**Kick-off: clutch lever assembly with hot-start lever, motocross**

Dealers want a spare left-hand control for four-stroke motocross bikes: a clutch lever on its handlebar bracket, with a small second lever that works the carburettor's hot-start cable. Riders break these in falls and replace them in the paddock. We plan 20,000 a year, sold without cables, grip or bar.

**It must fit**
- a 22.2 mm handlebar, taking up at most 30 mm of its length, fitted with the 30 mm diameter grip in place
- clutch cable: 8 mm barrel nipple, 2 mm wire, 7 mm housing with an 8 mm end
- hot-start cable: 6 mm barrel nipple, 1.2 mm wire, 5 mm housing with a 6 mm end

**It must do**
- Clutch: the cable pulls with 300 N. The fingers, 100 mm from the pivot, should need no more than 100 N.
- Give at least 14 mm of clutch cable stroke before the blade touches the grip, also when a rider with small hands has set the blade's end 10 mm nearer.
- Take up at least 10 mm of clutch cable slack without tools, in gloves, and hold the setting under vibration.
- Hot start: 7 to 10 mm of cable stroke against 30 N, with one finger. A 100 N yank must do no damage.
- Let the rider change either cable without undoing a fastener.
- End the clutch lever in a ball of at least 16 mm, as race rules ask.

**Conditions**
Mud, rain, pressure washing and frequent falls. Mud must be kept from the cable ends and the slack adjustment; it need not be watertight. In a fall the unit should turn on the bar, and the clutch lever should bend rather than snap.

**Limits**
Mass at most 250 g. Factory cost at most 14 euros a set, tooling apart. Processes and suppliers are open.

---

**Where the pivot and the cable go**

Two demands pull against each other. At 300 N on the cable and 100 N at 100 mm, the nipple may sit at most 100 × 100 / 300 = 33 mm from the pivot. The stroke wants it further out. I put the pivot 30 mm from the bar's axis and shape the blade so that it reaches a 30 mm grip after 36 degrees. Bringing the 133 mm long blade's end 10 mm nearer costs 4.3 of those, and 14 mm in the remaining 31.7 degrees needs about 26 mm of arm. I take 29 mm, in the middle. The finger force is 300 × 29 / 100 = 87 N.

The cable's axis passes 27.5 mm from the pivot, so the nipple swings to both sides of it, 1.5 mm one way and 2.4 mm the other, and the wire stays nearly straight. The stroke is 17.5 mm from the outermost rest, and 15.4 mm with the blade set 10 mm in.

The hot-start lever could have its own clamp, but the clutch clamp takes 24 mm of the 30 mm of bar and leaves 6. So it shares the clutch lever's pivot, one storey up. Its nipple sits 27 mm out, and 18 degrees give 2 × 27 × sin 9° = 8.4 mm.

**Holding the bar**

A one-piece split ring would be lighter, but the grip would have to come off. I split the clamp into bracket and cap with two M6 bolts 30 mm apart. The upper joint closes; the lower keeps a 1 mm gap, so the lower bolt squeezes the bar. At 9 Nm a bolt pulls about 9 / (0.2 × 0.006) = 7.5 kN. The cap's strap, 3.6 × 24 mm, sees 87 MPa. The bracket's wall between bar seat and lever fork is 3.9 mm thick and sees 80 MPa in plain pull. Bending adds to that, and I estimate its surface at about 160 MPa, which is the yield of the casting alloy. So 9 Nm leaves nothing for scatter in tightening. Before release the bending in wall and strap must be worked out, and the wall thickened or the torque lowered.

**Two levers on one bolt**

A plain bolt through the fork would draw the ears onto the lever's eye when the nut is tightened, and eat up its 0.2 mm of play. Instead the bolt's 8.9 mm shank ends in a 90 degree cone that seats inside the lower ear. The nut at 6 Nm clamps only that ear. Its 5 kN over 32 mm² of seat is 156 MPa, again close to yield, so this torque stays open too, until the seat is widened or a lower torque is shown to hold.

The clutch lever turns on an oil-filled bronze bush, a stock 9 × 12 × 6. Cable and fingers together load it with at most 300 + 87 = 387 N, or 387 / (9 × 6) = 7.2 MPa. The hot-start lever is used rarely and runs straight on the shank. A collar lifts it clear of the upper ear, and a wave washer holds it against the bolt's head so that it doesn't rattle. The collar's rim stays 0.5 mm below the lever, so tightening can't pinch it.

A post on the bracket ends the hot-start stroke in a groove under the lever. A 100 N yank at 45 mm puts 100 × 45 / 11.5 = 390 N on the post. It is 4.6 mm thick and webbed to within 2 mm of the load, which leaves 390 × 2 / 9.6 = 81 MPa of bending.

I leave out a return spring: the engine's springs pull both levers back through the cables, and a spring would add cost and mass.

**Slack without tools**

A threaded adjuster with a locknut is the cheap answer, but two gloved hands must work it. I choose a lobed wheel with a detent. A hexagon 14 mm across flats lies between wheel and M10 × 1.25 thread, and a leaf spring on the bracket presses on it: six clicks a turn, 0.21 mm each. The leaf never touches the thread, which it would wear. The hexagon's corners are turned to 15 mm and run in a 15.4 mm counterbore, which takes side knocks off the stem. The clicks last to 11 mm out, with 8 mm of thread still engaged.

For cable changes, adjuster and bracket are slit 2.5 mm wide. The adjuster's slit lies in a flat of the hexagon, so at every click it is out of line with the bracket's, and the wire is trapped. Once a turn, between two clicks, they line up. The clutch lever has a slot from below, so the nipple goes up into its bore with the wire on.

**Reach**

An M6 screw with a thin locknut stops the lever's heel. It pushes on an arm of only about 8.3 mm, so one turn moves the blade's end 133 / 8.3 = 16 mm. That is coarse, but it keeps the screw in the bracket's shadow.

**Materials and processes at 20,000 a year**

The bracket has a bar seat, a fork, a nose for the adjuster and a tower for the hot-start cable. Milling all that from solid would sink the 14 euros. Pressure die casting in A380 gives it nearly whole, with slides, 1.5 degrees of draft and cored heavy places; only seat, fork, holes, slits and the neck of the boot's peg are cut. The cap is cast too, pulled along its bolts. The adjuster is cast with its lobes and hexagon, then turned, threaded and nickel plated, since bare aluminium threads gall.

I don't cast the levers. A380 stretches only a few per cent and would snap in a fall. They are drop forged in 6061, treated to T6, with 3 degrees of draft, and only eyes, cable pockets and the stop groove are machined. Under 87 N the clutch blade carries about 40 MPa, so the rest is reserve for falls.

Pivot bolt and reach screw are cold headed with rolled threads and zinc plated; the bolt is hardened to 8.8 and its shank ground. The collar is moulded acetal, and the leaf is stamped from 0.6 mm hard stainless strip. Clamp bolts, nuts, bush, wave washer and the leaf's M3 screw are bought.

Two EPDM mouldings keep the mud out. A boot covers the cable ends and wraps the nose; it is split underneath and buttons over a peg, so it comes off with the adjuster in place. A cover stretches over the wheel and hooks behind its lobes.

**Assembly**

Press the bush into the clutch lever and slide it into the fork. Stack collar, wave washer and hot-start lever, pass the greased bolt through and tighten the nut to its torque, once that is settled. Screw on the leaf, then wind the greased adjuster in under it. Fit the reach screw with its nut, wrap the boot, stretch on the cover, and add the cap with its bolts.

**Check against the brief**

- Bar and grip: met; 24 mm of bar, and the grip stays on.
- Cable ends: met; 0.2 mm of play at nipples and housing ends.
- Finger force: met, 87 N.
- Clutch stroke: met; 17.5 mm, and 15.4 mm with the blade 10 mm in. A full turn of the reach screw leaves about 14 mm, so riders shouldn't go further.
- Slack: met, 11 mm against 10, with little to spare. Wound further, the clicks stop and the adjuster finally comes out. Turning it in gloves and holding under vibration are to be tested; I estimate 17 N from the leaf.
- Hot start: stroke met, 8.4 mm; finger force 30 × 27 / 45 = 18 N. The 100 N yank is met by calculation, with 81 MPa in the post against a yield of 160.
- Cable change without undoing a fastener: met.
- Ball: not yet safe. It is drawn at exactly 16 mm, so forging tolerance and polishing can leave it too small; the drawn ball must grow by both.
- Mud: to be tested. The rubber is a shield, not a seal.
- Falls: turning on the bar and bending of the lever are to be tested.
- Mass: planned at about 220 g against 250; the pieces' masses have yet to be added up from the model.
- Cost: not costed; supplier prices at 20,000 a year must be set against the 14 euros before release. Castings, stock bush and the missing return spring serve it. The boot's mould will leave flash to trim.

The tightest places are the clamp and the cone seat. I expect the cap to bed in a little under the bolts and where its bosses blend into the strap. That is yielding, and costs preload, so those places need more metal or less torque. Both torques, once settled, belong in the fitting instructions.

design.py (build123d, millimetres) builds the pieces and their assembly, and ends with product, the parts list, where each made piece names the folder of its shop programs. Its other words: bodies: what moves as one, the first standing still; joins: how the copies of a body hold; joints: a tree, each at 0 in the pose drawn; after: joints that move first; holds_by: the pair that keeps a setting, or hand, or load; flexible: thin and springy; stops: copies that meet at the end of a range; followers: pushed along until they touch; order: each copy with the way it comes from, and how far; show: about six seconds of the product at work; stands: false if it is held, hung or bolted down; mounted: what a wall, door or bench holds; comes_out: pulls right out; slack: loose by nature, but captive; part_of: the larger machine; limbs: a latch, tab or flap that bends as part of its piece; yearly: how many are made in a year; spec: the ratings, loads, sizes and flows of such a product.

FILE: design.py
"""Motorcycle clutch lever with perch, hot-start lever and quick adjuster.

Perch, clutch lever and boot have their origin on the pivot axis, in the clutch lever's middle plane.
"""
from math import acos, cos, degrees, hypot, radians, sin, tan

from build123d import *


CAST_DRAFT, FORGE_DRAFT = 1.5, 3
M3, M3_CLEAR, M6, M6_CLEAR = 3, 3.2, 6, 6.4
THREAD_PLAY = 0.1  # male threads are made so much under size, and come out 6g once plated
BLANK_R = (M6 - 0.65 - THREAD_PLAY) / 2  # of a rolled M6 thread

# Clamp; u runs along the handlebar, v across it toward the pivot
BAR_D = 22.2  # 7/8 inch handlebar
BAR_ANGLE, BAR_U, BAR_V = 21, 4, -30
CLAMP_W, RING_R, RIM_R, STRAP_R, CLAMP_GAP = 24, 15, 15.5, 14.7, 1
BOLT_Z, BOSS_R, BOSS_L, CAP_BOSS_L, BOSS_BLEND = 15, 5.8, 10, 11.5, 2.5  # both of the cap's bosses have the upper one's length
BOLT_L = 22

# Perch
DECK_Z, EAR_R, PERCH_EDGE_R = 8, 9, 1.2
LEFT_X, RIGHT_X, FRONT_Y, TOWER_Z = 8.7, 22.5, 35, 26
RAMP = [(5.5, 19), (17, TOWER_Z)]  # y, z of the tower's two creases
FORK_W, FORK_U, FORK_V, FORK_R = 8.2, 12.5, -15, 3.1  # the fork's floor lies at FORK_U
NUT_Z, PILOT_Z, TAIL_HOLE = -12, -6.6, 6.2  # locknut's pad; the lower ear guides the bolt's shank down to a 90 degree seat
POST_AT, POST_ANGLE, POST_R, POST_Z = 11.5, 92, 2.3, 20  # ends the hot-start lever's stroke
WEB_W, WEB_Z, WEB_TO = 4.2, 16.7, (9.3, 9.3)  # ties that post to the tower
PEG_AT, PEG_R, PEG_H, NECK_R = (13.5, 27.5), 2.8, 3.3, 2.1  # the boot buttons over its head
CABLE_ANGLE, CABLE_Y, HOT_CABLE_Z = 6, 27.5, 21.5
NOSE_R, NOSE_X, GUIDE_D = 10, 42, 15.4  # its counterbore guides the adjuster's barrel
PAD_X, PAD_Z, CHANNEL_W, CHANNEL_Z = 26, 17.6, 7.6, 7.2  # seat and channel for the detent spring
SLIT_W, HOT_SLIT_W = 2.5, 1.6  # for wires of 2 and 1.2 mm
SEAT_D, SEAT_X, HOT_WIRE_D = 6.2, 19, 3  # for a 6 mm housing end

# Pivot
PIVOT_D, PIVOT_PLAY, PIVOT_TIP_Z, END_PLAY = 9, 0.1, -21.5, 0.2
PIVOT_HEX, PIVOT_HEAD_H, PIVOT_FLANGE_H = 10, 4.5, 0.7
BUSH_SEAT, BUSH_TIGHT, BUSH_L = 12, 0.04, 6  # an ISO 2795 bush in a reamed H7 seat
COLLAR_D, COLLAR_H = 16, 9.3
HOT_PLAY = 0.5  # between the collar and the hot-start lever
WAVE_D, WAVE_H = 13, 0.7  # a wave washer in the collar's top presses the hot-start lever against the bolt's head

# Clutch lever
EYE_R, EYE_T, SHOULDER_R, HEAD_Z = 8, FORK_W - END_PLAY, EAR_R + 0.7, 5.5
BALL_AT, BALL_R, BLADE_EDGE_R = (-130, 29.5), 8, 1.8
BLADE_Z = [(-25, HEAD_Z), (-45, 5.4), (-68, 6.2), (-92, 6.8), (-116, 5.6), (-140, 2.8)]  # x, half height
NIPPLE_AT, NIPPLE_D = (0, 29), 8.2  # for an 8 mm barrel nipple, which swings to both sides of the cable's axis
SAW_ANGLE = -33  # slant of the wire slit's floor in both levers
CLUTCH_STROKE, CLUTCH_SWING, TAIL_AT, TAIL_R = 36, 40, 11, 2.5  # the grip ends the stroke; off the bar the tail meets the fork's floor

# Hot-start lever; its origin lies on the pivot axis, in its parting plane
HOT_EYE_R, HOT_UNDER, HOT_EYE_TOP, HOT_TOP, HOT_EDGE_R = 8.5, 3, 2, 5.5, 1.2
HOT_TIP_AT, HOT_TIP_R = (-30.8, 33.4), 3.2
SPOT_FACE, SPOT_D, COLLAR_FACE_D = 0.3, 12.5, 17.5
HOT_Z = DECK_Z + COLLAR_H + HOT_PLAY + HOT_UNDER - SPOT_FACE
HOT_NIPPLE_AT, HOT_NIPPLE_D, HOT_NIPPLE_TOP = (1, 27), 6.2, 4  # for a 5 or 6 mm barrel nipple
HOT_SWING, GROOVE_W, GROOVE_Z = 18, 5.4, POST_Z + 0.5 - HOT_Z

# Adjuster and its cover; z runs outward from the wheel's inner face
STEM_D, STEM_PITCH, STEM_L, STEM_BORE, RELIEF_D, RELIEF_W = 10, 1.25, 31, 5, 8.2, 2.5
ADJUSTER_OUT = 1
MOUTH = 0.6  # chamfer on which the wire runs out of the stem
LOBES, LOBE_R, ROOT_R, LOBE_W, WHEEL_T = 6, 15.7, 12.8, 4.5, 4.5
SPIGOT_R, SPIGOT_L, SOCKET_D, SOCKET_Z = 6.2, 16, 8.2, 7  # for an 8 mm housing end
COVER_WALL, COVER_TIP_R, COVER_L = 1.8, 4.5, 23.5
LIP_R, LIP_T, HOUSING_D, COVER_STRETCH = 13.7, 1.2, 7, 0.5
BARREL_FLATS, BARREL_D, BARREL_L, BARREL_LEAD, BARREL_DRAFT = 14, 15, 11, 1.4, 1  # a hexagon with turned corners: six clicks a turn
RECESS_R, RECESS_Z = 11.2, 4.5  # the barrel and the spring's tip run on into the wheel

# Detent spring, a leaf; its origin lies where its screw enters the perch
LEAF_T, LEAF_W, LEAF_BEND_R, LEAF_CORNER_R = 0.6, 7, 2.4, 0.8
LEAF_TOP, LEAF_FOOT, LEAF_ARM, LEAF_TIP = 3.2, 3, 14.4, 1  # its straight lengths
LEAF_SLOPE, LEAF_RAMP, LEAF_FREE, LEAF_SCREW_L = 5, 45, 6, 6  # unfitted, the arm slopes LEAF_FREE degrees more

# Reach screw
REACH_ANGLE, REACH_Y, REACH_X, REACH_BOSS_R = -4, 10.5, 26.5, 5.5
REACH_L, REACH_HEX, REACH_HEAD_H, REACH_TIP_X, LOCKNUT_H = 29, 8, 3.8, 6.95, 3  # the tip meets the lever's heel

# Boot; each rim runs from the front wall toward the perch
BOOT_WALL, BOOT_ROOM, BOOT_Y, BEAD_R = 1.5, 0.3, 36.3, 1.1
SLEEVE_WALL, SPOUT_R, SPOUT_X, BUTTON_R, BUTTON_Z = 3.5, 5, 33.5, 4.3, 31
SLEEVE_STRETCH, BUTTON_STRETCH = 0.2, 0.1  # a side
SPLIT_W, SPLIT_X, KEYHOLE_W, BLISTER_X = 1, 20, 8, 29.5  # it is split underneath, and unwraps with the adjuster in place
HOOD_RIM = [(-9, 37.4), (-3.5, 15), (8, 13.5)]
FLAP_RIM = [(-27.5, 37.4), (-7.5, 18.5), (6, 18.5)]
TRAY_RIM = [(-27.5, 37.4), (-8, 26), (6, 18)]

BAR_SIDE = Plane.YZ.rotated((0, 0, BAR_ANGLE))
CLAMP = Rot(0, 0, BAR_ANGLE) * Pos(BAR_U, BAR_V)
CABLE = Rot(0, 0, CABLE_ANGLE) * Pos(0, CABLE_Y)
REACH = Rot(0, 0, REACH_ANGLE) * Pos(0, REACH_Y)
ALONG_X, ALONG_Y = Rot(0, 90, 0), Rot(-90, 0, 0)
UP = (Align.CENTER, Align.CENTER, Align.MIN)
HEAD_SEAT_Z = HOT_Z + HOT_EYE_TOP - SPOT_FACE
SHANK_L, PIVOT_L = HEAD_SEAT_Z - PILOT_Z + PIVOT_PLAY / 2, HEAD_SEAT_Z - PIVOT_TIP_Z
CONE_L = (PIVOT_D - PIVOT_PLAY) / 2 - BLANK_R  # leads the shank through levers and bush, then seats
PLAIN_L = SHANK_L + CONE_L + 1.5
DRILL_POINT = tan(radians(31))
NECK_Z, NECK_W = TOWER_Z + BOOT_ROOM, HOT_SLIT_W
LEAF_DROP = LEAF_FOOT + LEAF_ARM * sin(radians(LEAF_SLOPE)) + LEAF_BEND_R + LEAF_T  # from its screw to where it bears
LEAF = CABLE * Pos(PAD_X, 0, BARREL_FLATS / 2 - RECESS_Z * tan(radians(BARREL_DRAFT)) + LEAF_DROP)


def polar(r, angle, run=0):
    """The point at that radius and angle, moved by run along the tangent."""
    a = radians(angle)
    return r * cos(a) - run * sin(a), r * sin(a) + run * cos(a)


def tangents(r, start, end):
    """The corner whose rounding is an arc about the origin, from one angle to the other."""
    return *polar(r, start, r * tan(radians(end - start) / 2)), r


def outline(*corners):
    """A face from its corners: (x, y) or (x, y, radius)."""
    with BuildSketch() as sketch:
        with BuildLine():
            FilletPolyline([c[:2] for c in corners], radius=[c[2] if len(c) > 2 else 0 for c in corners], close=True)
        make_face()
    return sketch.sketch


def turned(*corners):
    """A round body about z from its corners: (r, z) or (r, z, radius)."""
    with BuildPart() as body:
        with BuildSketch(Plane.XZ):
            add(outline(*corners))
        revolve(axis=Axis.Z)
    return body.part


def drilled(d, floor, mouth):
    """A blind hole along z that ends in the drill's point."""
    point = floor - d / 2 * DRILL_POINT * (1 if mouth > floor else -1)
    return turned((0, point), (d / 2, floor), (d / 2, mouth), (0, mouth))


def drafted(plan, height, angle):
    """The plan, raised with draft on all sides."""
    with BuildPart() as body:
        extrude(plan, height)
        draft(body.faces().filter_by(Plane.XY, reverse=True), Plane.XY, angle)
    return body.part


def slab(plan, height, angle, edge, within=None):
    """The drafted plan, cut down to what lies within another body, with its upper edges rounded."""
    with BuildPart() as body:
        add(drafted(plan, height, angle))
        if within:
            add(within, mode=Mode.INTERSECT)
        sides = body.faces().filter_by(lambda f: 0.01 < f.normal_at().Z < 0.07).edges()
        tops = body.faces().filter_by(lambda f: f.normal_at().Z > 0.07).edges()
        fillet([e for e in sides if e in tops], edge)
    return body.part


def hex_head(flats, height):
    """A chamfered hexagon that stands on z = 0."""
    with BuildPart() as head:
        with BuildSketch():
            RegularPolygon(flats / 2, 6, major_radius=False)
        extrude(amount=height)
        add(turned((0, 0), (0.6 * flats, 0), (0.6 * flats, height - 0.07 * flats), (0.48 * flats, height), (0, height)), mode=Mode.INTERSECT)
    return head.part


def nose(grown, end):
    """The perch's nose along the cable, or the boot's sleeve round it."""
    return CABLE * ALONG_X * turned((0, 13 - grown), (5.5 + grown, 13 - grown), (8 + grown, 15 - grown, 3), (NOSE_R + grown, 21, 5), (NOSE_R + grown, end), (0, end))


def channel():
    """What is cored out along the nose's top for the detent spring, with a window onto the barrel."""
    with BuildPart() as room:
        for x, z in ((PAD_X, CHANNEL_Z), (NOSE_X - BARREL_L, 3)):
            w = CHANNEL_W / 2 + (x - PAD_X) * tan(radians(CAST_DRAFT))
            with Locations(CABLE * Pos(x, 0) * ALONG_X):
                add(drafted(outline((-z, -w, 0.6), (-z, w, 0.6), (-HOT_CABLE_Z, w), (-HOT_CABLE_Z, -w)), NOSE_X + 1 - x, -CAST_DRAFT))
    return room.part


def perch_casting():
    inboard = BAR_U + CLAMP_W / 2
    deck = outline(polar(EAR_R, 203, 38), polar(inboard, BAR_ANGLE, BAR_V - 7), (*polar(inboard, BAR_ANGLE), 3), (12, 11.5, 2),
                   (*polar(EAR_R, 160, -14.5), 4), tangents(EAR_R, 160, 203))
    body = outline((LEFT_X, -20), (RIGHT_X, -20), (RIGHT_X, FRONT_Y, 3), (LEFT_X, FRONT_Y, 2.5))
    # The deck carries the ears and rises into the clamp's block
    with BuildPart() as rise:
        with BuildSketch(BAR_SIDE):
            add(outline((-40, -1), (20, -1), (20, DECK_Z), (-11, DECK_Z, 8), (-21, RING_R, 6), (-40, RING_R)))
        extrude(amount=50, both=True)
    # The tower's ramp twists down toward the clamp
    with BuildPart() as ramp:
        for x, foot in ((LEFT_X - 1, 2), (RIGHT_X + 1, -18)):
            with BuildSketch(Plane.YZ.offset(x)):
                add(outline((foot, -1), (40, -1), (40, TOWER_Z), (*RAMP[1], 6), (*RAMP[0], 3)))
        loft(ruled=True)
    # The bolt's boss flares into the block
    with BuildPart() as boss:
        with BuildSketch(Plane.XZ) as arch:
            with Locations((0, BOLT_Z)):
                Circle(BOSS_R)
            Polygon((-11, 9), (11, 9), (4.5, BOLT_Z + 1), (-4.5, BOLT_Z + 1), align=None)
            fillet(arch.vertices().filter_by_position(Axis.Y, 12, 18), 3)
        extrude(amount=-BOSS_L - 2)
        split(bisect_by=Plane((0, BOSS_L, BOLT_Z), z_dir=(0, -1, -0.1)))
        fillet(boss.faces().sort_by(Axis.Y)[-1].edges().sort_by(Axis.Z)[1:], 1.5)
    with BuildPart() as perch:
        add(slab(deck, RING_R + 1, CAST_DRAFT, PERCH_EDGE_R, rise.part))
        split(bisect_by=Plane(CLAMP * ALONG_Y))
        add(CLAMP * boss.part)
        fillet(perch.edges(Select.NEW), BOSS_BLEND)
        mirror(about=Plane.XY)
        add(slab(body, TOWER_Z + 1, CAST_DRAFT, PERCH_EDGE_R, ramp.part))
        add(slab(body, DECK_Z - 1, CAST_DRAFT, PERCH_EDGE_R).mirror(Plane.XY))
        # The nose, and over it the pad for the detent spring
        add(nose(0, NOSE_X))
        with BuildSketch(mode=Mode.PRIVATE) as pad:
            Rectangle(8, CHANNEL_W + 0.3)
        add(CABLE * Pos(PAD_X - 3, 0) * slab(pad.sketch, PAD_Z, CAST_DRAFT, 0.5))
        # Stop post with its web, reach screw's boss, the boot's peg and the locknut's pad
        with Locations(polar(POST_AT, POST_ANGLE)):
            add(turned((0, DECK_Z - 2), (POST_R + 0.6, DECK_Z - 2), (POST_R, POST_Z - 2.5), (POST_R - 0.05, POST_Z, 0.6), (0, POST_Z)))
        with BuildSketch(mode=Mode.PRIVATE) as web:
            SlotArc(Edge.make_line(polar(POST_AT, POST_ANGLE), WEB_TO), WEB_W)
        add(Pos(0, 0, DECK_Z - 1) * slab(web.sketch, WEB_Z - DECK_Z + 1, CAST_DRAFT, 0.8))
        with Locations(REACH * ALONG_X):
            add(turned((0, 18), (REACH_BOSS_R, 18), (REACH_BOSS_R, REACH_X), (0, REACH_X)))
        with Locations((*PEG_AT, TOWER_Z)):
            add(turned((0, 0), (PEG_R, 0), (PEG_R - 0.1, PEG_H, 0.8), (0, PEG_H)))
        add(turned((0, NUT_Z), (6.2, NUT_Z, 0.8), (6.5, -DECK_Z - 0.2, 0.8), (7.5, -DECK_Z), (0, -DECK_Z)))
        add([pocket(), niche(), channel()], mode=Mode.SUBTRACT)
    return perch.part


def pocket():
    """What is cored out of the tower from below."""
    with BuildPart() as roof:
        with BuildSketch(Plane.YZ):
            add(outline((-10, -1), (25, -1), (25, 28), (11, 28, 5), (-10, 7)))
        extrude(amount=30)
    plan = outline((16.3, -2.5, 1.6), (20, -2.5, 1.6), (20, 19.5, 2.2), (11.5, 19.5, 2.2), (11.5, 12, 6))
    return Pos(0, 0, -NOSE_R) * slab(plan, 30, CAST_DRAFT, 0.8, roof.part)


def niche():
    """What is cored out of the tower from the levers' side."""
    plan = outline((-7.5, 4, 2.5), (-18, 4, 2.5), (-18, -7.5, 2.5), (-7.5, -7.5, 2.5))
    return CABLE * Pos(5, 0) * ALONG_X * slab(plan, 12.5, 3, 1)


def make_perch():
    with BuildPart() as perch:
        add(perch_casting())
        # Handlebar seat and fork
        with Locations(CLAMP * ALONG_X):
            Cylinder(BAR_D / 2, CLAMP_W + 2, mode=Mode.SUBTRACT)
        with BuildSketch(BAR_SIDE.offset(FORK_U)):
            with Locations((FORK_V + 20, 0)):
                RectangleRounded(40, FORK_W, FORK_R)
        extrude(amount=-30, mode=Mode.SUBTRACT)
        # Pivot: both ears take the shank, and the lower one its cone
        cone_end = PILOT_Z - (PIVOT_D - TAIL_HOLE) / 2
        add(turned((0, DECK_Z), (PIVOT_D / 2, DECK_Z), (PIVOT_D / 2, PILOT_Z), (TAIL_HOLE / 2, cone_end), (TAIL_HOLE / 2, NUT_Z), (0, NUT_Z)), mode=Mode.SUBTRACT)
        # Threads for the clamp bolts, the reach screw, the adjuster and the detent's screw
        with Locations([CLAMP * Pos(0, 0, z) * ALONG_Y for z in (BOLT_Z, -BOLT_Z)]):
            Cylinder(M6 / 2, BOSS_L + 4, align=UP, mode=Mode.SUBTRACT)
        with Locations(REACH * Pos(5, 0) * ALONG_X):
            Cylinder(M6 / 2, REACH_X, align=UP, mode=Mode.SUBTRACT)
        with Locations(CABLE * ALONG_X):
            Cylinder(STEM_D / 2, NOSE_X, align=UP, mode=Mode.SUBTRACT)
        with Locations(LEAF * Rot(0, -90, 0)):
            Cylinder(M3 / 2, 10, align=UP, mode=Mode.SUBTRACT)
        # Guide for the adjuster's barrel, and the neck of the boot's peg
        with Locations(CABLE * Pos(NOSE_X - BARREL_L, 0) * ALONG_X):
            Cylinder(GUIDE_D / 2, BARREL_L, align=UP, mode=Mode.SUBTRACT)
        with BuildSketch(Plane.XY.offset(NECK_Z)):
            with Locations(PEG_AT):
                Circle(PEG_R + 1)
                Circle(NECK_R, mode=Mode.SUBTRACT)
        extrude(amount=NECK_W, mode=Mode.SUBTRACT)
        # Hot-start cable's seat
        with Locations(CABLE * Pos(0, 0, HOT_CABLE_Z) * ALONG_X):
            add(drilled(SEAT_D, SEAT_X, NOSE_X), mode=Mode.SUBTRACT)
            Cylinder(HOT_WIRE_D / 2, NOSE_X, align=UP, mode=Mode.SUBTRACT)
        # Slits through which the wires are laid in
        for z, width in ((0, SLIT_W), (HOT_CABLE_Z, HOT_SLIT_W)):
            with Locations(CABLE * Pos(0, 0, z)):
                Box(NOSE_X + 1, NOSE_R + 1, width, align=(Align.MIN, Align.MIN, Align.CENTER), mode=Mode.SUBTRACT)
    return perch.part


def cap_casting():
    """Its origin lies on the handlebar's axis, which is x; the bolts come from -y."""
    w = CLAMP_W / 2
    with BuildPart() as cap:
        # The bosses blend into the strap all round
        with Locations(ALONG_X * Rot(0, 0, 90)):
            Cylinder(STRAP_R, CLAMP_W - 2)
        with BuildSketch(Plane.XZ.offset(-5)):
            SlotCenterToCenter(2 * BOLT_Z, 2 * BOSS_R + 0.4, rotation=90)
        extrude(amount=CAP_BOSS_L + 5, taper=CAST_DRAFT)
        split(bisect_by=Plane.XZ.offset(-2))
        on_strap = cap.edges().filter_by(lambda e: abs(hypot(e.center().Y, e.center().Z) - STRAP_R) < 0.01)
        fillet(on_strap.filter_by_position(Axis.X, -7, 7).filter_by_position(Axis.Y, -RIM_R, 1.9), BOSS_BLEND)
        # A raised rim at each end
        with Locations(ALONG_X, Rot(0, -90, 0)):
            add(turned((0, w), (BAR_D / 2, w), (RIM_R, w - 0.5, 2), (RIM_R, w - 4, 3), (STRAP_R - 0.1, w - 6, 5), (STRAP_R - 0.3, w - 8), (0, w - 8)))
        split(bisect_by=Plane.XZ.offset(CLAMP_GAP))
        # The upper boss closes on the perch, the lower keeps the gap
        with BuildSketch(Plane.XZ):
            with Locations((0, BOLT_Z)):
                Circle(BOSS_R - 0.05)
        extrude(amount=CLAMP_GAP)
        with Locations(ALONG_X):
            Cylinder(BAR_D / 2, CLAMP_W, mode=Mode.SUBTRACT)
    return cap.part


def make_clamp_cap():
    with BuildPart() as cap:
        add(cap_casting())
        with Locations(Plane.XZ.offset(CAP_BOSS_L)):
            with Locations((0, BOLT_Z), (0, -BOLT_Z)):
                Hole(M6_CLEAR / 2)
    return cap.part


def cable_pocket(at, d, top, z, slit):
    """The nipple's pocket, the wire's entry slot from below, and the slit at height z in which the wire swings."""
    with BuildPart() as room:
        with Locations((*at, -10)):
            Cylinder(d / 2, 10 + top, align=UP)
            Box(slit, 12, 10 + z + slit / 2, align=(Align.CENTER, Align.MIN, Align.MIN))
        with Locations(Pos(*at, z) * Rot(0, 0, SAW_ANGLE) * Pos(0, -slit / 2)):
            Box(40, 20, slit, align=(Align.CENTER, Align.MIN, Align.CENTER))
    return room.part


def clutch_forging():
    tail = 360 + BAR_ANGLE - degrees(acos((FORK_U - TAIL_R) / TAIL_AT)) - CLUTCH_SWING
    flank = degrees(acos((EYE_R - TAIL_R) / TAIL_AT))
    plan = outline((6.5, 34.5, 4), (-43, 36.6, 22), (-68, 17.3, 16), (-100, 20, 200), (-126, 23, 3), (-131, 31), (-137.5, 31),
                   (-137.5, 20.5, 9), (-98, 14.4, 200), (-65.5, 10.3, 16), (-43, 26.5, 14), (*polar(EYE_R, 186, -20.5), 8),
                   tangents(EYE_R, 186, tail - flank), (*polar(EYE_R / cos(radians(flank)), tail), TAIL_R), (*polar(EYE_R, tail + flank, -1.2), 15))
    # The blade is tallest under the fingers
    with BuildPart() as height:
        with BuildSketch(Plane.XZ):
            with BuildLine():
                Spline(BLADE_Z, tangents=[(-1, 0), (-1, -0.14)])
                Polyline(BLADE_Z[-1], (BLADE_Z[-1][0], -1), (15, -1), (15, HEAD_Z), BLADE_Z[0])
            make_face()
        extrude(amount=50, both=True)
    with BuildPart() as lever:
        add(slab(plan, BALL_R, FORGE_DRAFT, BLADE_EDGE_R, height.part))
        mirror(about=Plane.XY)
        with Locations(BALL_AT):
            Sphere(BALL_R)
    return lever.part


def eye_relief():
    """The corners of what is milled off each face of the eye."""
    return [(20, 17), (*polar(SHOULDER_R, 160, -14.6), 4.2), tangents(SHOULDER_R, 160, 190), polar(SHOULDER_R, 190, 16), (20, -18)]


def make_clutch_lever():
    with BuildPart() as lever:
        add(clutch_forging())
        # The eye is milled to go between the ears
        with BuildSketch(Plane.XY.offset(EYE_T / 2), Plane.XY.offset(-EYE_T / 2 - 3)):
            add(outline(*eye_relief()))
        extrude(amount=3, mode=Mode.SUBTRACT)
        Hole(BUSH_SEAT / 2)
        add(cable_pocket(NIPPLE_AT, NIPPLE_D, HEAD_Z, 0, SLIT_W), mode=Mode.SUBTRACT)
    return lever.part

def hot_forging():
    heel = LEFT_X + HOT_Z * tan(radians(CAST_DRAFT))  # rests on the tower
    with BuildSketch() as plan:
        add(outline((HOT_EYE_R, 0), (HOT_EYE_R, 15, 20), (heel, 22, 20), (heel, 32, 3), (-2, 32, 10), (-11, 29.3, 10), (-24, 30.8, 10), (-30.5, 35.5, 1.8),
                    (-33.5, 32.3, 1.8), (-24, 27.2, 14), (-HOT_EYE_R, 25, 3), (-HOT_EYE_R, 0)))
        Circle(HOT_EYE_R)
    # The head steps down to the eye
    with BuildPart() as step:
        with BuildSketch(Plane.YZ):
            add(outline((-10, -1), (40, -1), (40, HOT_TOP), (12, HOT_TOP, 2.5), (9.5, HOT_EYE_TOP, 1.5), (-10, HOT_EYE_TOP)))
        extrude(amount=40, both=True)
    with BuildPart() as lever:
        add(slab(plan.sketch, HOT_TOP + 1, FORGE_DRAFT, HOT_EDGE_R, step.part))
        add(slab(plan.sketch, HOT_UNDER, FORGE_DRAFT, HOT_EDGE_R).mirror(Plane.XY))
        # Ball tip
        with Locations(HOT_TIP_AT):
            add(turned((0, 0.3 - HOT_UNDER), (HOT_TIP_R - 0.15, 0.3 - HOT_UNDER, 2.3), (HOT_TIP_R, 0), (HOT_TIP_R - 0.3, HOT_TOP + 0.6, 2.5), (0, HOT_TOP + 0.6)))
    return lever.part


def groove_ends():
    """The stop post meets the second one at full stroke."""
    return polar(POST_AT, POST_ANGLE + 1), polar(POST_AT, POST_ANGLE - HOT_SWING, GROOVE_W / 2 - POST_R)


def make_hot_start_lever():
    with BuildPart() as lever:
        add(hot_forging())
        # Spot faces for the bolt's head and the collar
        for z, d in ((HOT_EYE_TOP - SPOT_FACE, SPOT_D), (SPOT_FACE - HOT_UNDER - 1, COLLAR_FACE_D)):
            with Locations((0, 0, z)):
                Cylinder(d / 2, 1, align=UP, mode=Mode.SUBTRACT)
        Hole(PIVOT_D / 2)
        # Groove for the perch's stop post
        with BuildSketch(Plane.XY.offset(GROOVE_Z)):
            SlotArc(Edge.make_line(*groove_ends()), GROOVE_W)
        extrude(amount=-HOT_UNDER, mode=Mode.SUBTRACT)
        add(cable_pocket(HOT_NIPPLE_AT, HOT_NIPPLE_D, HOT_NIPPLE_TOP, HOT_CABLE_Z - HOT_Z, HOT_SLIT_W), mode=Mode.SUBTRACT)
    return lever.part


def make_pivot_bush():
    with BuildPart() as bush:
        Cylinder((BUSH_SEAT + BUSH_TIGHT) / 2, BUSH_L)
        Hole(PIVOT_D / 2)
        chamfer(bush.edges().filter_by(GeomType.CIRCLE), 0.3)
    return bush.part


def make_collar():
    r0, r1, r, floor = PIVOT_D / 2 + 0.1, COLLAR_D / 2, WAVE_D / 2 + 0.3, COLLAR_H + HOT_PLAY - WAVE_H
    return turned((r0 + 0.1, 0), (r1, 0), (r1 - 0.15, COLLAR_H, 0.4), (r + 0.1, COLLAR_H), (r, floor, 0.25), (r0, floor))


def make_wave_washer():
    with BuildPart() as washer:
        Cylinder(WAVE_D / 2, WAVE_H, align=UP)
        Hole(PIVOT_D / 2 + 0.15)
    return washer.part


def make_pivot_bolt():
    r, rim, tip = (PIVOT_D - PIVOT_PLAY) / 2, 0.6 * PIVOT_HEX, -PIVOT_L
    with BuildPart() as bolt:
        add(hex_head(PIVOT_HEX, PIVOT_HEAD_H))
        add(turned((0, PIVOT_FLANGE_H), (0, tip), (M6 / 2 - 0.6, tip), (M6 / 2, tip + 0.6), (M6 / 2, -PLAIN_L), (BLANK_R, -PLAIN_L),
                   (BLANK_R, -SHANK_L - CONE_L), (r, -SHANK_L), (r, 0), (rim, 0), (rim, PIVOT_FLANGE_H)))
    return bolt.part


def make_reach_screw():
    with BuildPart() as screw:
        add(hex_head(REACH_HEX, REACH_HEAD_H))
        add(turned((0, 0), (0, -REACH_L), (1, -REACH_L), (M6 / 2, 0.8 - REACH_L), (M6 / 2, -1), (BLANK_R, -1), (BLANK_R, 0)))
    return screw.part


def lobed(grown):
    """The wheel's drafted lobes, grown all round."""
    root, tip, half = ROOT_R + grown, LOBE_R + grown, (LOBE_W + grown) / 2
    with BuildSketch() as star:
        Circle(root)
        with PolarLocations(0, LOBES, start_angle=30):
            add(outline((root - 2, -half - 1.5), (tip, -half), (tip, half), (root - 2, half + 1.5)))
        fillet(star.vertices(), 1)
    return drafted(star.sketch, 2 * WHEEL_T, CAST_DRAFT)


def wheel(grown):
    """The adjuster's lobed wheel with its spigot, or the room for them in the cover."""
    with BuildPart() as body:
        add(lobed(grown))
        add(turned((0, 0), (17, 0), (17, WHEEL_T - 1), (11, WHEEL_T + 2, 2), (0, WHEEL_T + 2)), mode=Mode.INTERSECT)
        r = SPIGOT_R + grown
        add(turned((0, 0), (r + 2, 0), (r + 2, WHEEL_T + 1.7), (r + 0.3, WHEEL_T + 2.2, 1.2), (r, SPIGOT_L, 0.8), (0, SPIGOT_L)))
    return body.part


def adjuster_casting(stem):
    """The hollowed wheel and the detent's hexagon on the given stem."""
    with BuildPart() as adjuster:
        add(wheel(0))
        add(turned((0, 0), (RECESS_R + 0.25, 0), (RECESS_R, RECESS_Z, 0.6), (0, RECESS_Z)), mode=Mode.SUBTRACT)
        with BuildSketch(Plane.XY.offset(RECESS_Z)) as barrel:
            RegularPolygon(BARREL_FLATS / 2, 6, major_radius=False, rotation=30)
            fillet(barrel.vertices(), 2)
        extrude(amount=-RECESS_Z - BARREL_L, taper=BARREL_DRAFT)
        floor = adjuster.faces().filter_by_position(Axis.Z, RECESS_Z - 0.01, RECESS_Z + 0.01).filter_by(Plane.XY)[0]
        fillet(floor.inner_wires().edges(), 0.5)
        add(stem)
    return adjuster.part


def make_adjuster():
    r, corner, neck = STEM_D / 2, BARREL_D / 2, -BARREL_L - RELIEF_W
    with BuildPart() as adjuster:
        add(adjuster_casting(turned((0, 0), (0, -STEM_L), (r - 0.9, -STEM_L), (r, 0.9 - STEM_L), (r, neck), (RELIEF_D / 2, neck), (RELIEF_D / 2, 0))))
        # The barrel's corners are turned, with a lead-in that lifts the spring
        add(turned((corner, 0), (corner, BARREL_LEAD - BARREL_L), (corner - BARREL_LEAD, -BARREL_L), (NOSE_R, -BARREL_L), (NOSE_R, 0)), mode=Mode.SUBTRACT)
        with Locations(Plane.XY.offset(-STEM_L).rotated((180, 0, 0))):
            CounterSinkHole(STEM_BORE / 2, STEM_BORE / 2 + MOUTH, counter_sink_angle=90)
        add(drilled(SOCKET_D, SOCKET_Z, SPIGOT_L), mode=Mode.SUBTRACT)
        # The wire's slit lies in a flat, so at no click is it in line with the perch's
        Box(LOBE_R, SLIT_W, 3 * STEM_L, align=(Align.MIN, Align.CENTER, Align.CENTER), mode=Mode.SUBTRACT)
    return adjuster.part


def make_wheel_cover():
    with BuildPart() as cover:
        add(lobed(COVER_WALL))
        add(turned((0, 0), (19, 0), (19, 4.8), (12, 8.3, 2), (0, 8.3)), mode=Mode.INTERSECT)
        r = SPIGOT_R + COVER_WALL
        add(turned((0, 0), (r + 0.3, 0), (r - 0.1, 18.5, 1.8), (COVER_TIP_R + 0.1, 18.5), (COVER_TIP_R, COVER_L, 0.7), (0, COVER_L)))
        add(wheel(-COVER_STRETCH), mode=Mode.SUBTRACT)
        # A lip hooks behind the lobes
        with BuildSketch():
            add(lobed(COVER_WALL).faces().sort_by(Axis.Z)[0])
            Circle(LIP_R, mode=Mode.SUBTRACT)
        extrude(amount=LIP_T, dir=(0, 0, -1))
        Hole(HOUSING_D / 2)
    return cover.part


def boot_form(wall):
    """The room for levers and perch, or, grown by wall, the boot's outside."""
    front, low = BOOT_Y + wall, -DECK_Z - BOOT_ROOM - wall
    with BuildPart() as form:
        for x0, x1, z, r in ((-12, RIGHT_X + BOOT_ROOM + wall, TOWER_Z, 4.5), (-33, -12, HEAD_Z, 1.8)):
            with BuildSketch(Plane.YZ.offset(x0)):
                add(outline((-12, low), (front, low, 2 + wall), (front, z + BOOT_ROOM + wall, r + wall), (-12, z + BOOT_ROOM + wall)))
            extrude(amount=x1 - x0)
        fillet(form.edges().group_by(Axis.X)[-1].sort_by(Axis.Y)[1:], 0.8 + wall)
    return form.part


def blister(wall, top):
    """The web from the boot's sleeve up to its spout, or the room in it for the detent's screw."""
    with BuildPart() as web:
        with BuildSketch(Plane.YZ.offset(20)):
            with Locations((0, top / 2)):
                SlotCenterToCenter(top, CHANNEL_W + 2 * wall, rotation=90)
        extrude(amount=BLISTER_X + wall - 20)
        fillet(web.faces().sort_by(Axis.X)[-1].edges(), 0.6 + wall)
    return CABLE * web.part


def bead(r, points, radii):
    with BuildPart() as rim:
        with BuildLine() as path:
            FilletPolyline(points, radius=radii)
        with BuildSketch(Plane(points[0], z_dir=Vector(points[1]) - points[0])):
            Circle(r)
        sweep(path=path.line)
    return rim.part


def make_boot():
    flap, hood = HEAD_Z + BOOT_ROOM + BOOT_WALL, TOWER_Z + BOOT_ROOM + BOOT_WALL
    with BuildPart() as boot:
        add([boot_form(BOOT_WALL), nose(SLEEVE_WALL, NOSE_X)])
        # Spout for the hot-start cable, whose ridge runs back to the button
        with Locations(CABLE * Pos(0, 0, HOT_CABLE_Z) * ALONG_X):
            add(turned((0, 16), (7, 16), (7.3, 24, 4), (SPOUT_R + 0.6, 28.5, 3), (SPOUT_R, SPOUT_X, 2), (0, SPOUT_X)))
        with Locations(PEG_AT):
            add(turned((0, TOWER_Z), (BUTTON_R, TOWER_Z), (BUTTON_R, BUTTON_Z, 1.8), (0, BUTTON_Z)))
        add(blister(BOOT_WALL, HOT_CABLE_Z - 2))
        add([boot_form(0), nose(-SLEEVE_STRETCH, NOSE_X), blister(0, HOT_CABLE_Z)], mode=Mode.SUBTRACT)
        # The flap runs on between the two levers
        with Locations((-12, 0, flap)):
            Box(12 + LEFT_X - BOOT_ROOM, BOOT_Y + 0.5, BOOT_WALL, align=(Align.MIN, Align.MIN, Align.MAX))
        # Open toward the rider
        for rim, z0, z1 in ((TRAY_RIM, -20, 0), (FLAP_RIM, 0, flap), (HOOD_RIM, flap, 40)):
            with BuildSketch(Plane.XY.offset(z0)):
                add(outline((-40, -20), (RIGHT_X - 1, -20), (RIGHT_X - 1, 17.5), (10, 15), *rim[::-1], (rim[0][0], 45), (-40, 45)))
            extrude(amount=z1 - z0, mode=Mode.SUBTRACT)
        edge = [(RAMP[1][0], hood - 0.5), (RAMP[0][0] - 0.5, RAMP[0][1] + 1.2), (-7, DECK_Z + 1)]
        with BuildSketch(Plane.YZ.offset(RIGHT_X - 2)):
            add(outline((-20, -20), (4, -20), (-7, 0), *edge[::-1], (RAMP[1][0], 40), (-20, 40)))
        extrude(amount=10, mode=Mode.SUBTRACT)
        # Beads along the free edges
        add(bead(BEAD_R, [(*HOOD_RIM[0], flap - 1), *[(*p, hood - 0.2) for p in HOOD_RIM]], [5, 5]))
        add(bead(BEAD_R, [(*FLAP_RIM[0], -6), *[(*p, flap - 0.2) for p in FLAP_RIM]], [3, 5]))
        add(bead(1.7, [(x, *p) for x, p in zip((22.5, 22.8, 23.6), edge)], [4]))
        # Holes for the peg, the hot-start cable and the reach screw's boss
        head, r = NECK_Z + NECK_W, NECK_R - BUTTON_STRETCH
        with Locations(PEG_AT):
            add(turned((0, TOWER_Z), (r, TOWER_Z), (r, head), (PEG_R, head), (PEG_R, TOWER_Z + PEG_H + 0.2, 0.8), (0, TOWER_Z + PEG_H + 0.2)), mode=Mode.SUBTRACT)
        with Locations(CABLE * Pos(20, 0, HOT_CABLE_Z) * ALONG_X):
            Cylinder(2.5, 20, align=UP, mode=Mode.SUBTRACT)
        with Locations(REACH * Pos(18, 0) * ALONG_X):
            Cylinder(REACH_BOSS_R, 10, align=UP, mode=Mode.SUBTRACT)
        # The split runs along the sleeve's underside and out through the tray; the boss's hole opens downward
        w = SPLIT_W / 2
        with BuildSketch(CABLE * Pos(0, 0, -3)):
            add(outline((NOSE_X + 1, w), (SPLIT_X - w, w, 3 + w), (SPLIT_X - w, -15), (SPLIT_X + w, -15), (SPLIT_X + w, -w, 3 - w), (NOSE_X + 1, -w)))
        with BuildSketch(REACH * Pos(RIGHT_X, 0, -3)):
            Rectangle(10, KEYHOLE_W)
        extrude(amount=-12, mode=Mode.SUBTRACT)
    return boot.part


def make_detent_spring():
    r = LEAF_BEND_R + LEAF_T / 2
    with BuildPart() as leaf:
        with BuildSketch(Plane.XZ):
            with BuildLine():
                foot = Line((LEAF_T / 2, LEAF_TOP), (LEAF_T / 2, -LEAF_FOOT))
                root = JernArc(foot @ 1, foot % 1, r, 90 - LEAF_SLOPE)
                arm = PolarLine(root @ 1, LEAF_ARM, -LEAF_SLOPE)
                heel = JernArc(arm @ 1, arm % 1, r, LEAF_SLOPE + LEAF_RAMP)
                PolarLine(heel @ 1, LEAF_TIP, LEAF_RAMP)
            trace(line_width=LEAF_T)
        extrude(amount=LEAF_W / 2, both=True)
        across = leaf.edges().filter_by(lambda e: abs(e.length - LEAF_T) < 0.01)
        fillet(across.group_by(Axis.Z)[-1] + across.group_by(Axis.X)[-1], LEAF_CORNER_R)
        with Locations(ALONG_X):
            Hole(M3_CLEAR / 2, 1)
    return leaf.part


def make_detent_screw():
    with BuildPart() as screw:
        add(turned((0, -LEAF_SCREW_L), (M3 / 2, -LEAF_SCREW_L), (M3 / 2, 0), (2.8, 0), (2.8, 2.4, 1), (0, 2.4)))
        with Locations((0, 0, 2.4)):
            for turn in (0, 90):
                Box(3, 0.7, 3, rotation=(0, 0, turn), mode=Mode.SUBTRACT)
    return screw.part


def make_clamp_bolt():
    with BuildPart() as bolt:
        add(hex_head(8, 4.8))
        add(turned((0, -BOLT_L), (M6 / 2 - 0.6, -BOLT_L), (M6 / 2, 0.6 - BOLT_L), (M6 / 2, 0), (5.2, 0), (5.2, 0.9, 0.4), (4, 1.3), (0, 1.3)))
    return bolt.part


def nut(height, insert=0):
    with BuildPart() as body:
        with Locations((0, 0, height / 2)):
            add(hex_head(10, height / 2))
        mirror(about=Plane.XY.offset(height / 2))
        if insert:
            add(turned((0, height), (4.7, height), (4, height + insert), (0, height + insert)))
        Hole(M6 / 2)
    return body.part


def make_pivot_locknut():
    return nut(5.2, 1.8)


def make_reach_locknut():
    return nut(LOCKNUT_H)


LIFT = Pos(0, 0, -PIVOT_TIP_Z)
ADJUSTER = LIFT * CABLE * Pos(NOSE_X + ADJUSTER_OUT, 0) * ALONG_X

if __name__ == "__main__":
    clamp_bolt = make_clamp_bolt()
    assembly = Compound(children=[
        LIFT * make_perch(),  # Perch-1
        LIFT * CLAMP * make_clamp_cap(),  # Clamp cap-1
        *[LIFT * CLAMP * Pos(0, -CAP_BOSS_L, z) * Rot(90, 0, 50) * clamp_bolt for z in (BOLT_Z, -BOLT_Z)],  # Clamp bolt
        LIFT * make_clutch_lever(),  # Clutch lever-1
        LIFT * make_pivot_bush(),  # Pivot bush-1
        LIFT * Pos(0, 0, DECK_Z) * make_collar(),  # Collar-1
        LIFT * Pos(0, 0, DECK_Z + COLLAR_H + HOT_PLAY - WAVE_H) * make_wave_washer(),  # Wave washer-1
        LIFT * Pos(0, 0, HOT_Z) * make_hot_start_lever(),  # Hot-start lever-1
        LIFT * Pos(0, 0, HEAD_SEAT_Z) * Rot(0, 0, 45) * make_pivot_bolt(),  # Pivot bolt-1
        LIFT * Pos(0, 0, NUT_Z) * Rot(180, 0, 0) * make_pivot_locknut(),  # Pivot locknut-1
        ADJUSTER * make_adjuster(),  # Adjuster-1
        ADJUSTER * make_wheel_cover(),  # Wheel cover-1
        LIFT * LEAF * make_detent_spring(),  # Detent spring-1
        LIFT * LEAF * Pos(LEAF_T, 0) * ALONG_X * make_detent_screw(),  # Detent screw-1
        LIFT * REACH * Pos(REACH_TIP_X + REACH_L, 0) * ALONG_X * Rot(0, 0, 10) * make_reach_screw(),  # Reach screw-1
        LIFT * REACH * Pos(REACH_X, 0) * ALONG_X * make_reach_locknut(),  # Reach locknut-1
        LIFT * make_boot(),  # Boot-1
    ])


def spot(place):
    return list((LIFT * place).position)


CABLE_WAY, REACH_WAY, BOLT_WAY = [*polar(1, CABLE_ANGLE), 0], [*polar(1, REACH_ANGLE), 0], [*polar(1, BAR_ANGLE - 90), 0]
PIVOT = spot(Pos())

product = {
    "name": "Clutch lever assembly with hot-start lever",
    "yearly": 20000,
    "part_of": "motorcycle",
    "stands": False,
    "mounted": ["Perch-1"],  # perch and cap are bolted round the motorcycle's handlebar at 9 Nm
    "pieces": {
        "Perch": {"folder": "perch", "material": "aluminium A380", "finish": "#9a9694 blasted aluminium",
                  "threads": [{"male": False, "d": STEM_D, "pitch": STEM_PITCH, "from": list((CABLE * Pos(12, 0)).position), "to": list((CABLE * Pos(NOSE_X - BARREL_L, 0)).position)},
                              {"male": False, "d": M6, "pitch": 1, "from": list((REACH * Pos(19.5, 0)).position), "to": list((REACH * Pos(REACH_X, 0)).position)}]},
        "Clamp cap": {"folder": "clamp_cap", "material": "aluminium A380", "finish": "#9a9694 blasted aluminium"},
        "Clutch lever": {"folder": "clutch_lever", "material": "aluminium 6061-T6", "finish": "polished aluminium"},
        "Hot-start lever": {"folder": "hot_start_lever", "material": "aluminium 6061-T6", "finish": "polished aluminium"},
        "Collar": {"folder": "collar", "material": "acetal (POM)", "finish": "black plastic"},
        "Pivot bolt": {"folder": "pivot_bolt", "material": "bolt steel 23MnB4", "finish": "zinc steel",
                       "threads": [{"male": True, "d": M6, "pitch": 1, "from": [0, 0, -PLAIN_L], "to": [0, 0, -PIVOT_L]}]},
        "Adjuster": {"folder": "adjuster", "material": "aluminium A380", "finish": "nickel",
                     "threads": [{"male": True, "d": STEM_D, "pitch": STEM_PITCH, "from": [0, 0, -BARREL_L - RELIEF_W], "to": [0, 0, -STEM_L]}]},
        "Wheel cover": {"folder": "wheel_cover", "material": "rubber EPDM", "finish": "black rubber"},
        "Boot": {"folder": "boot", "material": "rubber EPDM", "finish": "black rubber"},
        "Detent spring": {"folder": "detent_spring", "material": "stainless spring steel 301", "finish": "stainless steel", "flexible": True},
        "Reach screw": {"folder": "reach_screw", "material": "cold-heading steel C10C", "finish": "zinc steel",
                        "threads": [{"male": True, "d": M6, "pitch": 1, "from": [0, 0, -1], "to": [0, 0, -REACH_L]}]},
        "Clamp bolt": {"bought": "flange bolt M6x22, 8 mm hexagon", "material": "steel", "finish": "nickel", "grams": 6,
                       "threads": [{"male": True, "d": M6, "pitch": 1, "from": [0, 0, 0], "to": [0, 0, -BOLT_L]}]},
        "Pivot locknut": {"bought": "ISO7040 M6"},
        "Reach locknut": {"bought": "ISO4035 M6"},
        "Pivot bush": {"bought": "oil-filled sintered bronze bush ISO 2795, 9 x 12 x 6", "material": "sintered bronze", "finish": "bronze", "grams": 2},
        "Detent screw": {"bought": "ISO7045 M3x6"},
        "Wave washer": {"bought": "wave washer 9.3 x 13 x 0.2, 1.3 high when free, 25 N as fitted", "material": "stainless spring steel 301", "finish": "stainless steel", "grams": 0.1, "flexible": True},
    },
    "bodies": {
        "frame": ["Perch-1"],
        "clutch lever": ["Clutch lever-1", "Pivot bush-1"],
        "hot-start lever": ["Hot-start lever-1"],
        "adjuster": ["Adjuster-1", "Wheel cover-1"],
        "reach screw": ["Reach screw-1"],
        "reach locknut": ["Reach locknut-1"],
    },
    # Cover and boot are stretched on; the cover hooks behind the lobes, the boot wraps the nose and buttons over its peg
    "joins": [["Pivot bush-1", "Clutch lever-1", "press"], ["Wheel cover-1", "Adjuster-1", "press"], ["Boot-1", "Perch-1", "snap"]],

    "joints": [
        # The engine's springs return both levers through the motorcycle's cables
        {"name": "clutch", "type": "hinge", "on": "frame", "moves": "clutch lever", "at": PIVOT, "axis": [0, 0, 1], "range": [0, CLUTCH_SWING], "holds_by": "hand"},
        {"name": "hot start", "type": "hinge", "on": "frame", "moves": "hot-start lever", "at": PIVOT, "axis": [0, 0, 1], "range": [0, HOT_SWING], "holds_by": "hand"},
        # It clicks to 11 mm out, with 8 mm of thread left; then it runs free, comes out, and goes back in under the spring
        {"name": "slack", "type": "screw", "on": "frame", "moves": "adjuster", "at": spot(CABLE), "axis": CABLE_WAY, "pitch": STEM_PITCH,
         "range": [-360 * ADJUSTER_OUT / STEM_PITCH, 360 * STEM_L / STEM_PITCH], "comes_out": True, "holds_by": ["Detent spring-1", "Adjuster-1"]},
        {"name": "reach", "type": "screw", "on": "frame", "moves": "reach screw", "at": spot(REACH), "axis": REACH_WAY, "pitch": 1,
         "range": [-1260, 360 * REACH_L], "comes_out": True, "after": {"lock": 1440, "clutch": CLUTCH_SWING}, "holds_by": ["Reach locknut-1", "Perch-1"]},
        {"name": "lock", "type": "screw", "on": "reach screw", "moves": "reach locknut", "at": spot(REACH), "axis": REACH_WAY, "pitch": 1, "range": [0, 360 * (REACH_TIP_X + REACH_L - REACH_X - LOCKNUT_H - 1)]},
    ],
    "stops": [{"joint": "clutch", "at": 0, "between": ["Clutch lever-1", "Reach screw-1"]},
              {"joint": "clutch", "at": CLUTCH_SWING, "between": ["Clutch lever-1", "Perch-1"]},
              *[{"joint": "hot start", "at": at, "between": ["Hot-start lever-1", "Perch-1"]} for at in (0, HOT_SWING)]],
    "limbs": [{"name": "detent", "of": "Detent spring-1", "box": [[-1, -LEAF_W, -LEAF_DROP - 1], [2 * LEAF_ARM, LEAF_W, -LEAF_FOOT]],
               "at": spot(LEAF * Pos(LEAF_T / 2, 0, -LEAF_FOOT)), "axis": [*polar(1, CABLE_ANGLE - 90), 0], "range": [-0.8, 2.8]}],
    "followers": [{"joint": "detent", "between": ["detent", "Adjuster-1"], "toward": -1}],
    "order": [
        {"put": ["Perch-1"]},
        {"group": "lever", "steps": [{"put": ["Clutch lever-1"]}, {"put": ["Pivot bush-1"], "from": [0, 0, 1], "travel": 15}]},
        {"put": ["@lever"], "from": [*polar(1, 170), 0], "travel": 30},
        {"put": ["Collar-1"], "from": [0, 0, 1], "travel": 25},
        {"put": ["Wave washer-1"], "from": [0, 0, 1], "travel": 25},
        {"put": ["Hot-start lever-1"], "from": [0, 0, 1], "travel": 25},
        {"put": ["Pivot bolt-1"], "from": [0, 0, 1], "travel": 50},  # greased
        {"put": ["Pivot locknut-1"], "from": [0, 0, -1], "travel": 20},  # 6 Nm; it draws the bolt's cone into its seat and pinches neither lever
        {"put": ["Detent spring-1"], "from": CABLE_WAY, "travel": 25},
        {"put": ["Detent screw-1"], "from": CABLE_WAY, "travel": 25},
        {"put": ["Adjuster-1"], "from": CABLE_WAY, "travel": 35},  # greased
        {"group": "reach", "steps": [{"put": ["Reach screw-1"]}, {"put": ["Reach locknut-1"], "from": [-c for c in REACH_WAY], "travel": 25}]},
        {"put": ["@reach"], "from": REACH_WAY, "travel": 45},
        {"put": ["Boot-1"], "from": [0, 1, 1], "travel": 60},
        {"put": ["Wheel cover-1"], "from": CABLE_WAY, "travel": 20},
        {"put": ["Clamp cap-1"], "from": BOLT_WAY, "travel": 15},
        {"put": ["Clamp bolt-1", "Clamp bolt-2"], "from": BOLT_WAY, "travel": 25},
    ],
    "spec": {"size": [200, None, None], "grams": 220,
             "loads": [{"on": "Clutch lever-1", "newtons": 300, "way": CABLE_WAY, "at": spot(Pos(*NIPPLE_AT))},
                       {"on": "Adjuster-1", "newtons": 300, "way": [-c for c in CABLE_WAY]},
                       {"joint": "clutch", "newtons": 100}, {"joint": "hot start", "newtons": 100}]},
    "show": [{"move": {"clutch": CLUTCH_STROKE}, "seconds": 1}, {"move": {"hot start": HOT_SWING}, "seconds": 0.7}, {"move": {"hot start": 0}, "seconds": 0.6},
             {"move": {"clutch": 0}, "seconds": 1}, {"move": {"slack": 720}, "seconds": 1.5}, {"move": {"slack": 0}, "seconds": 1.2}],
}
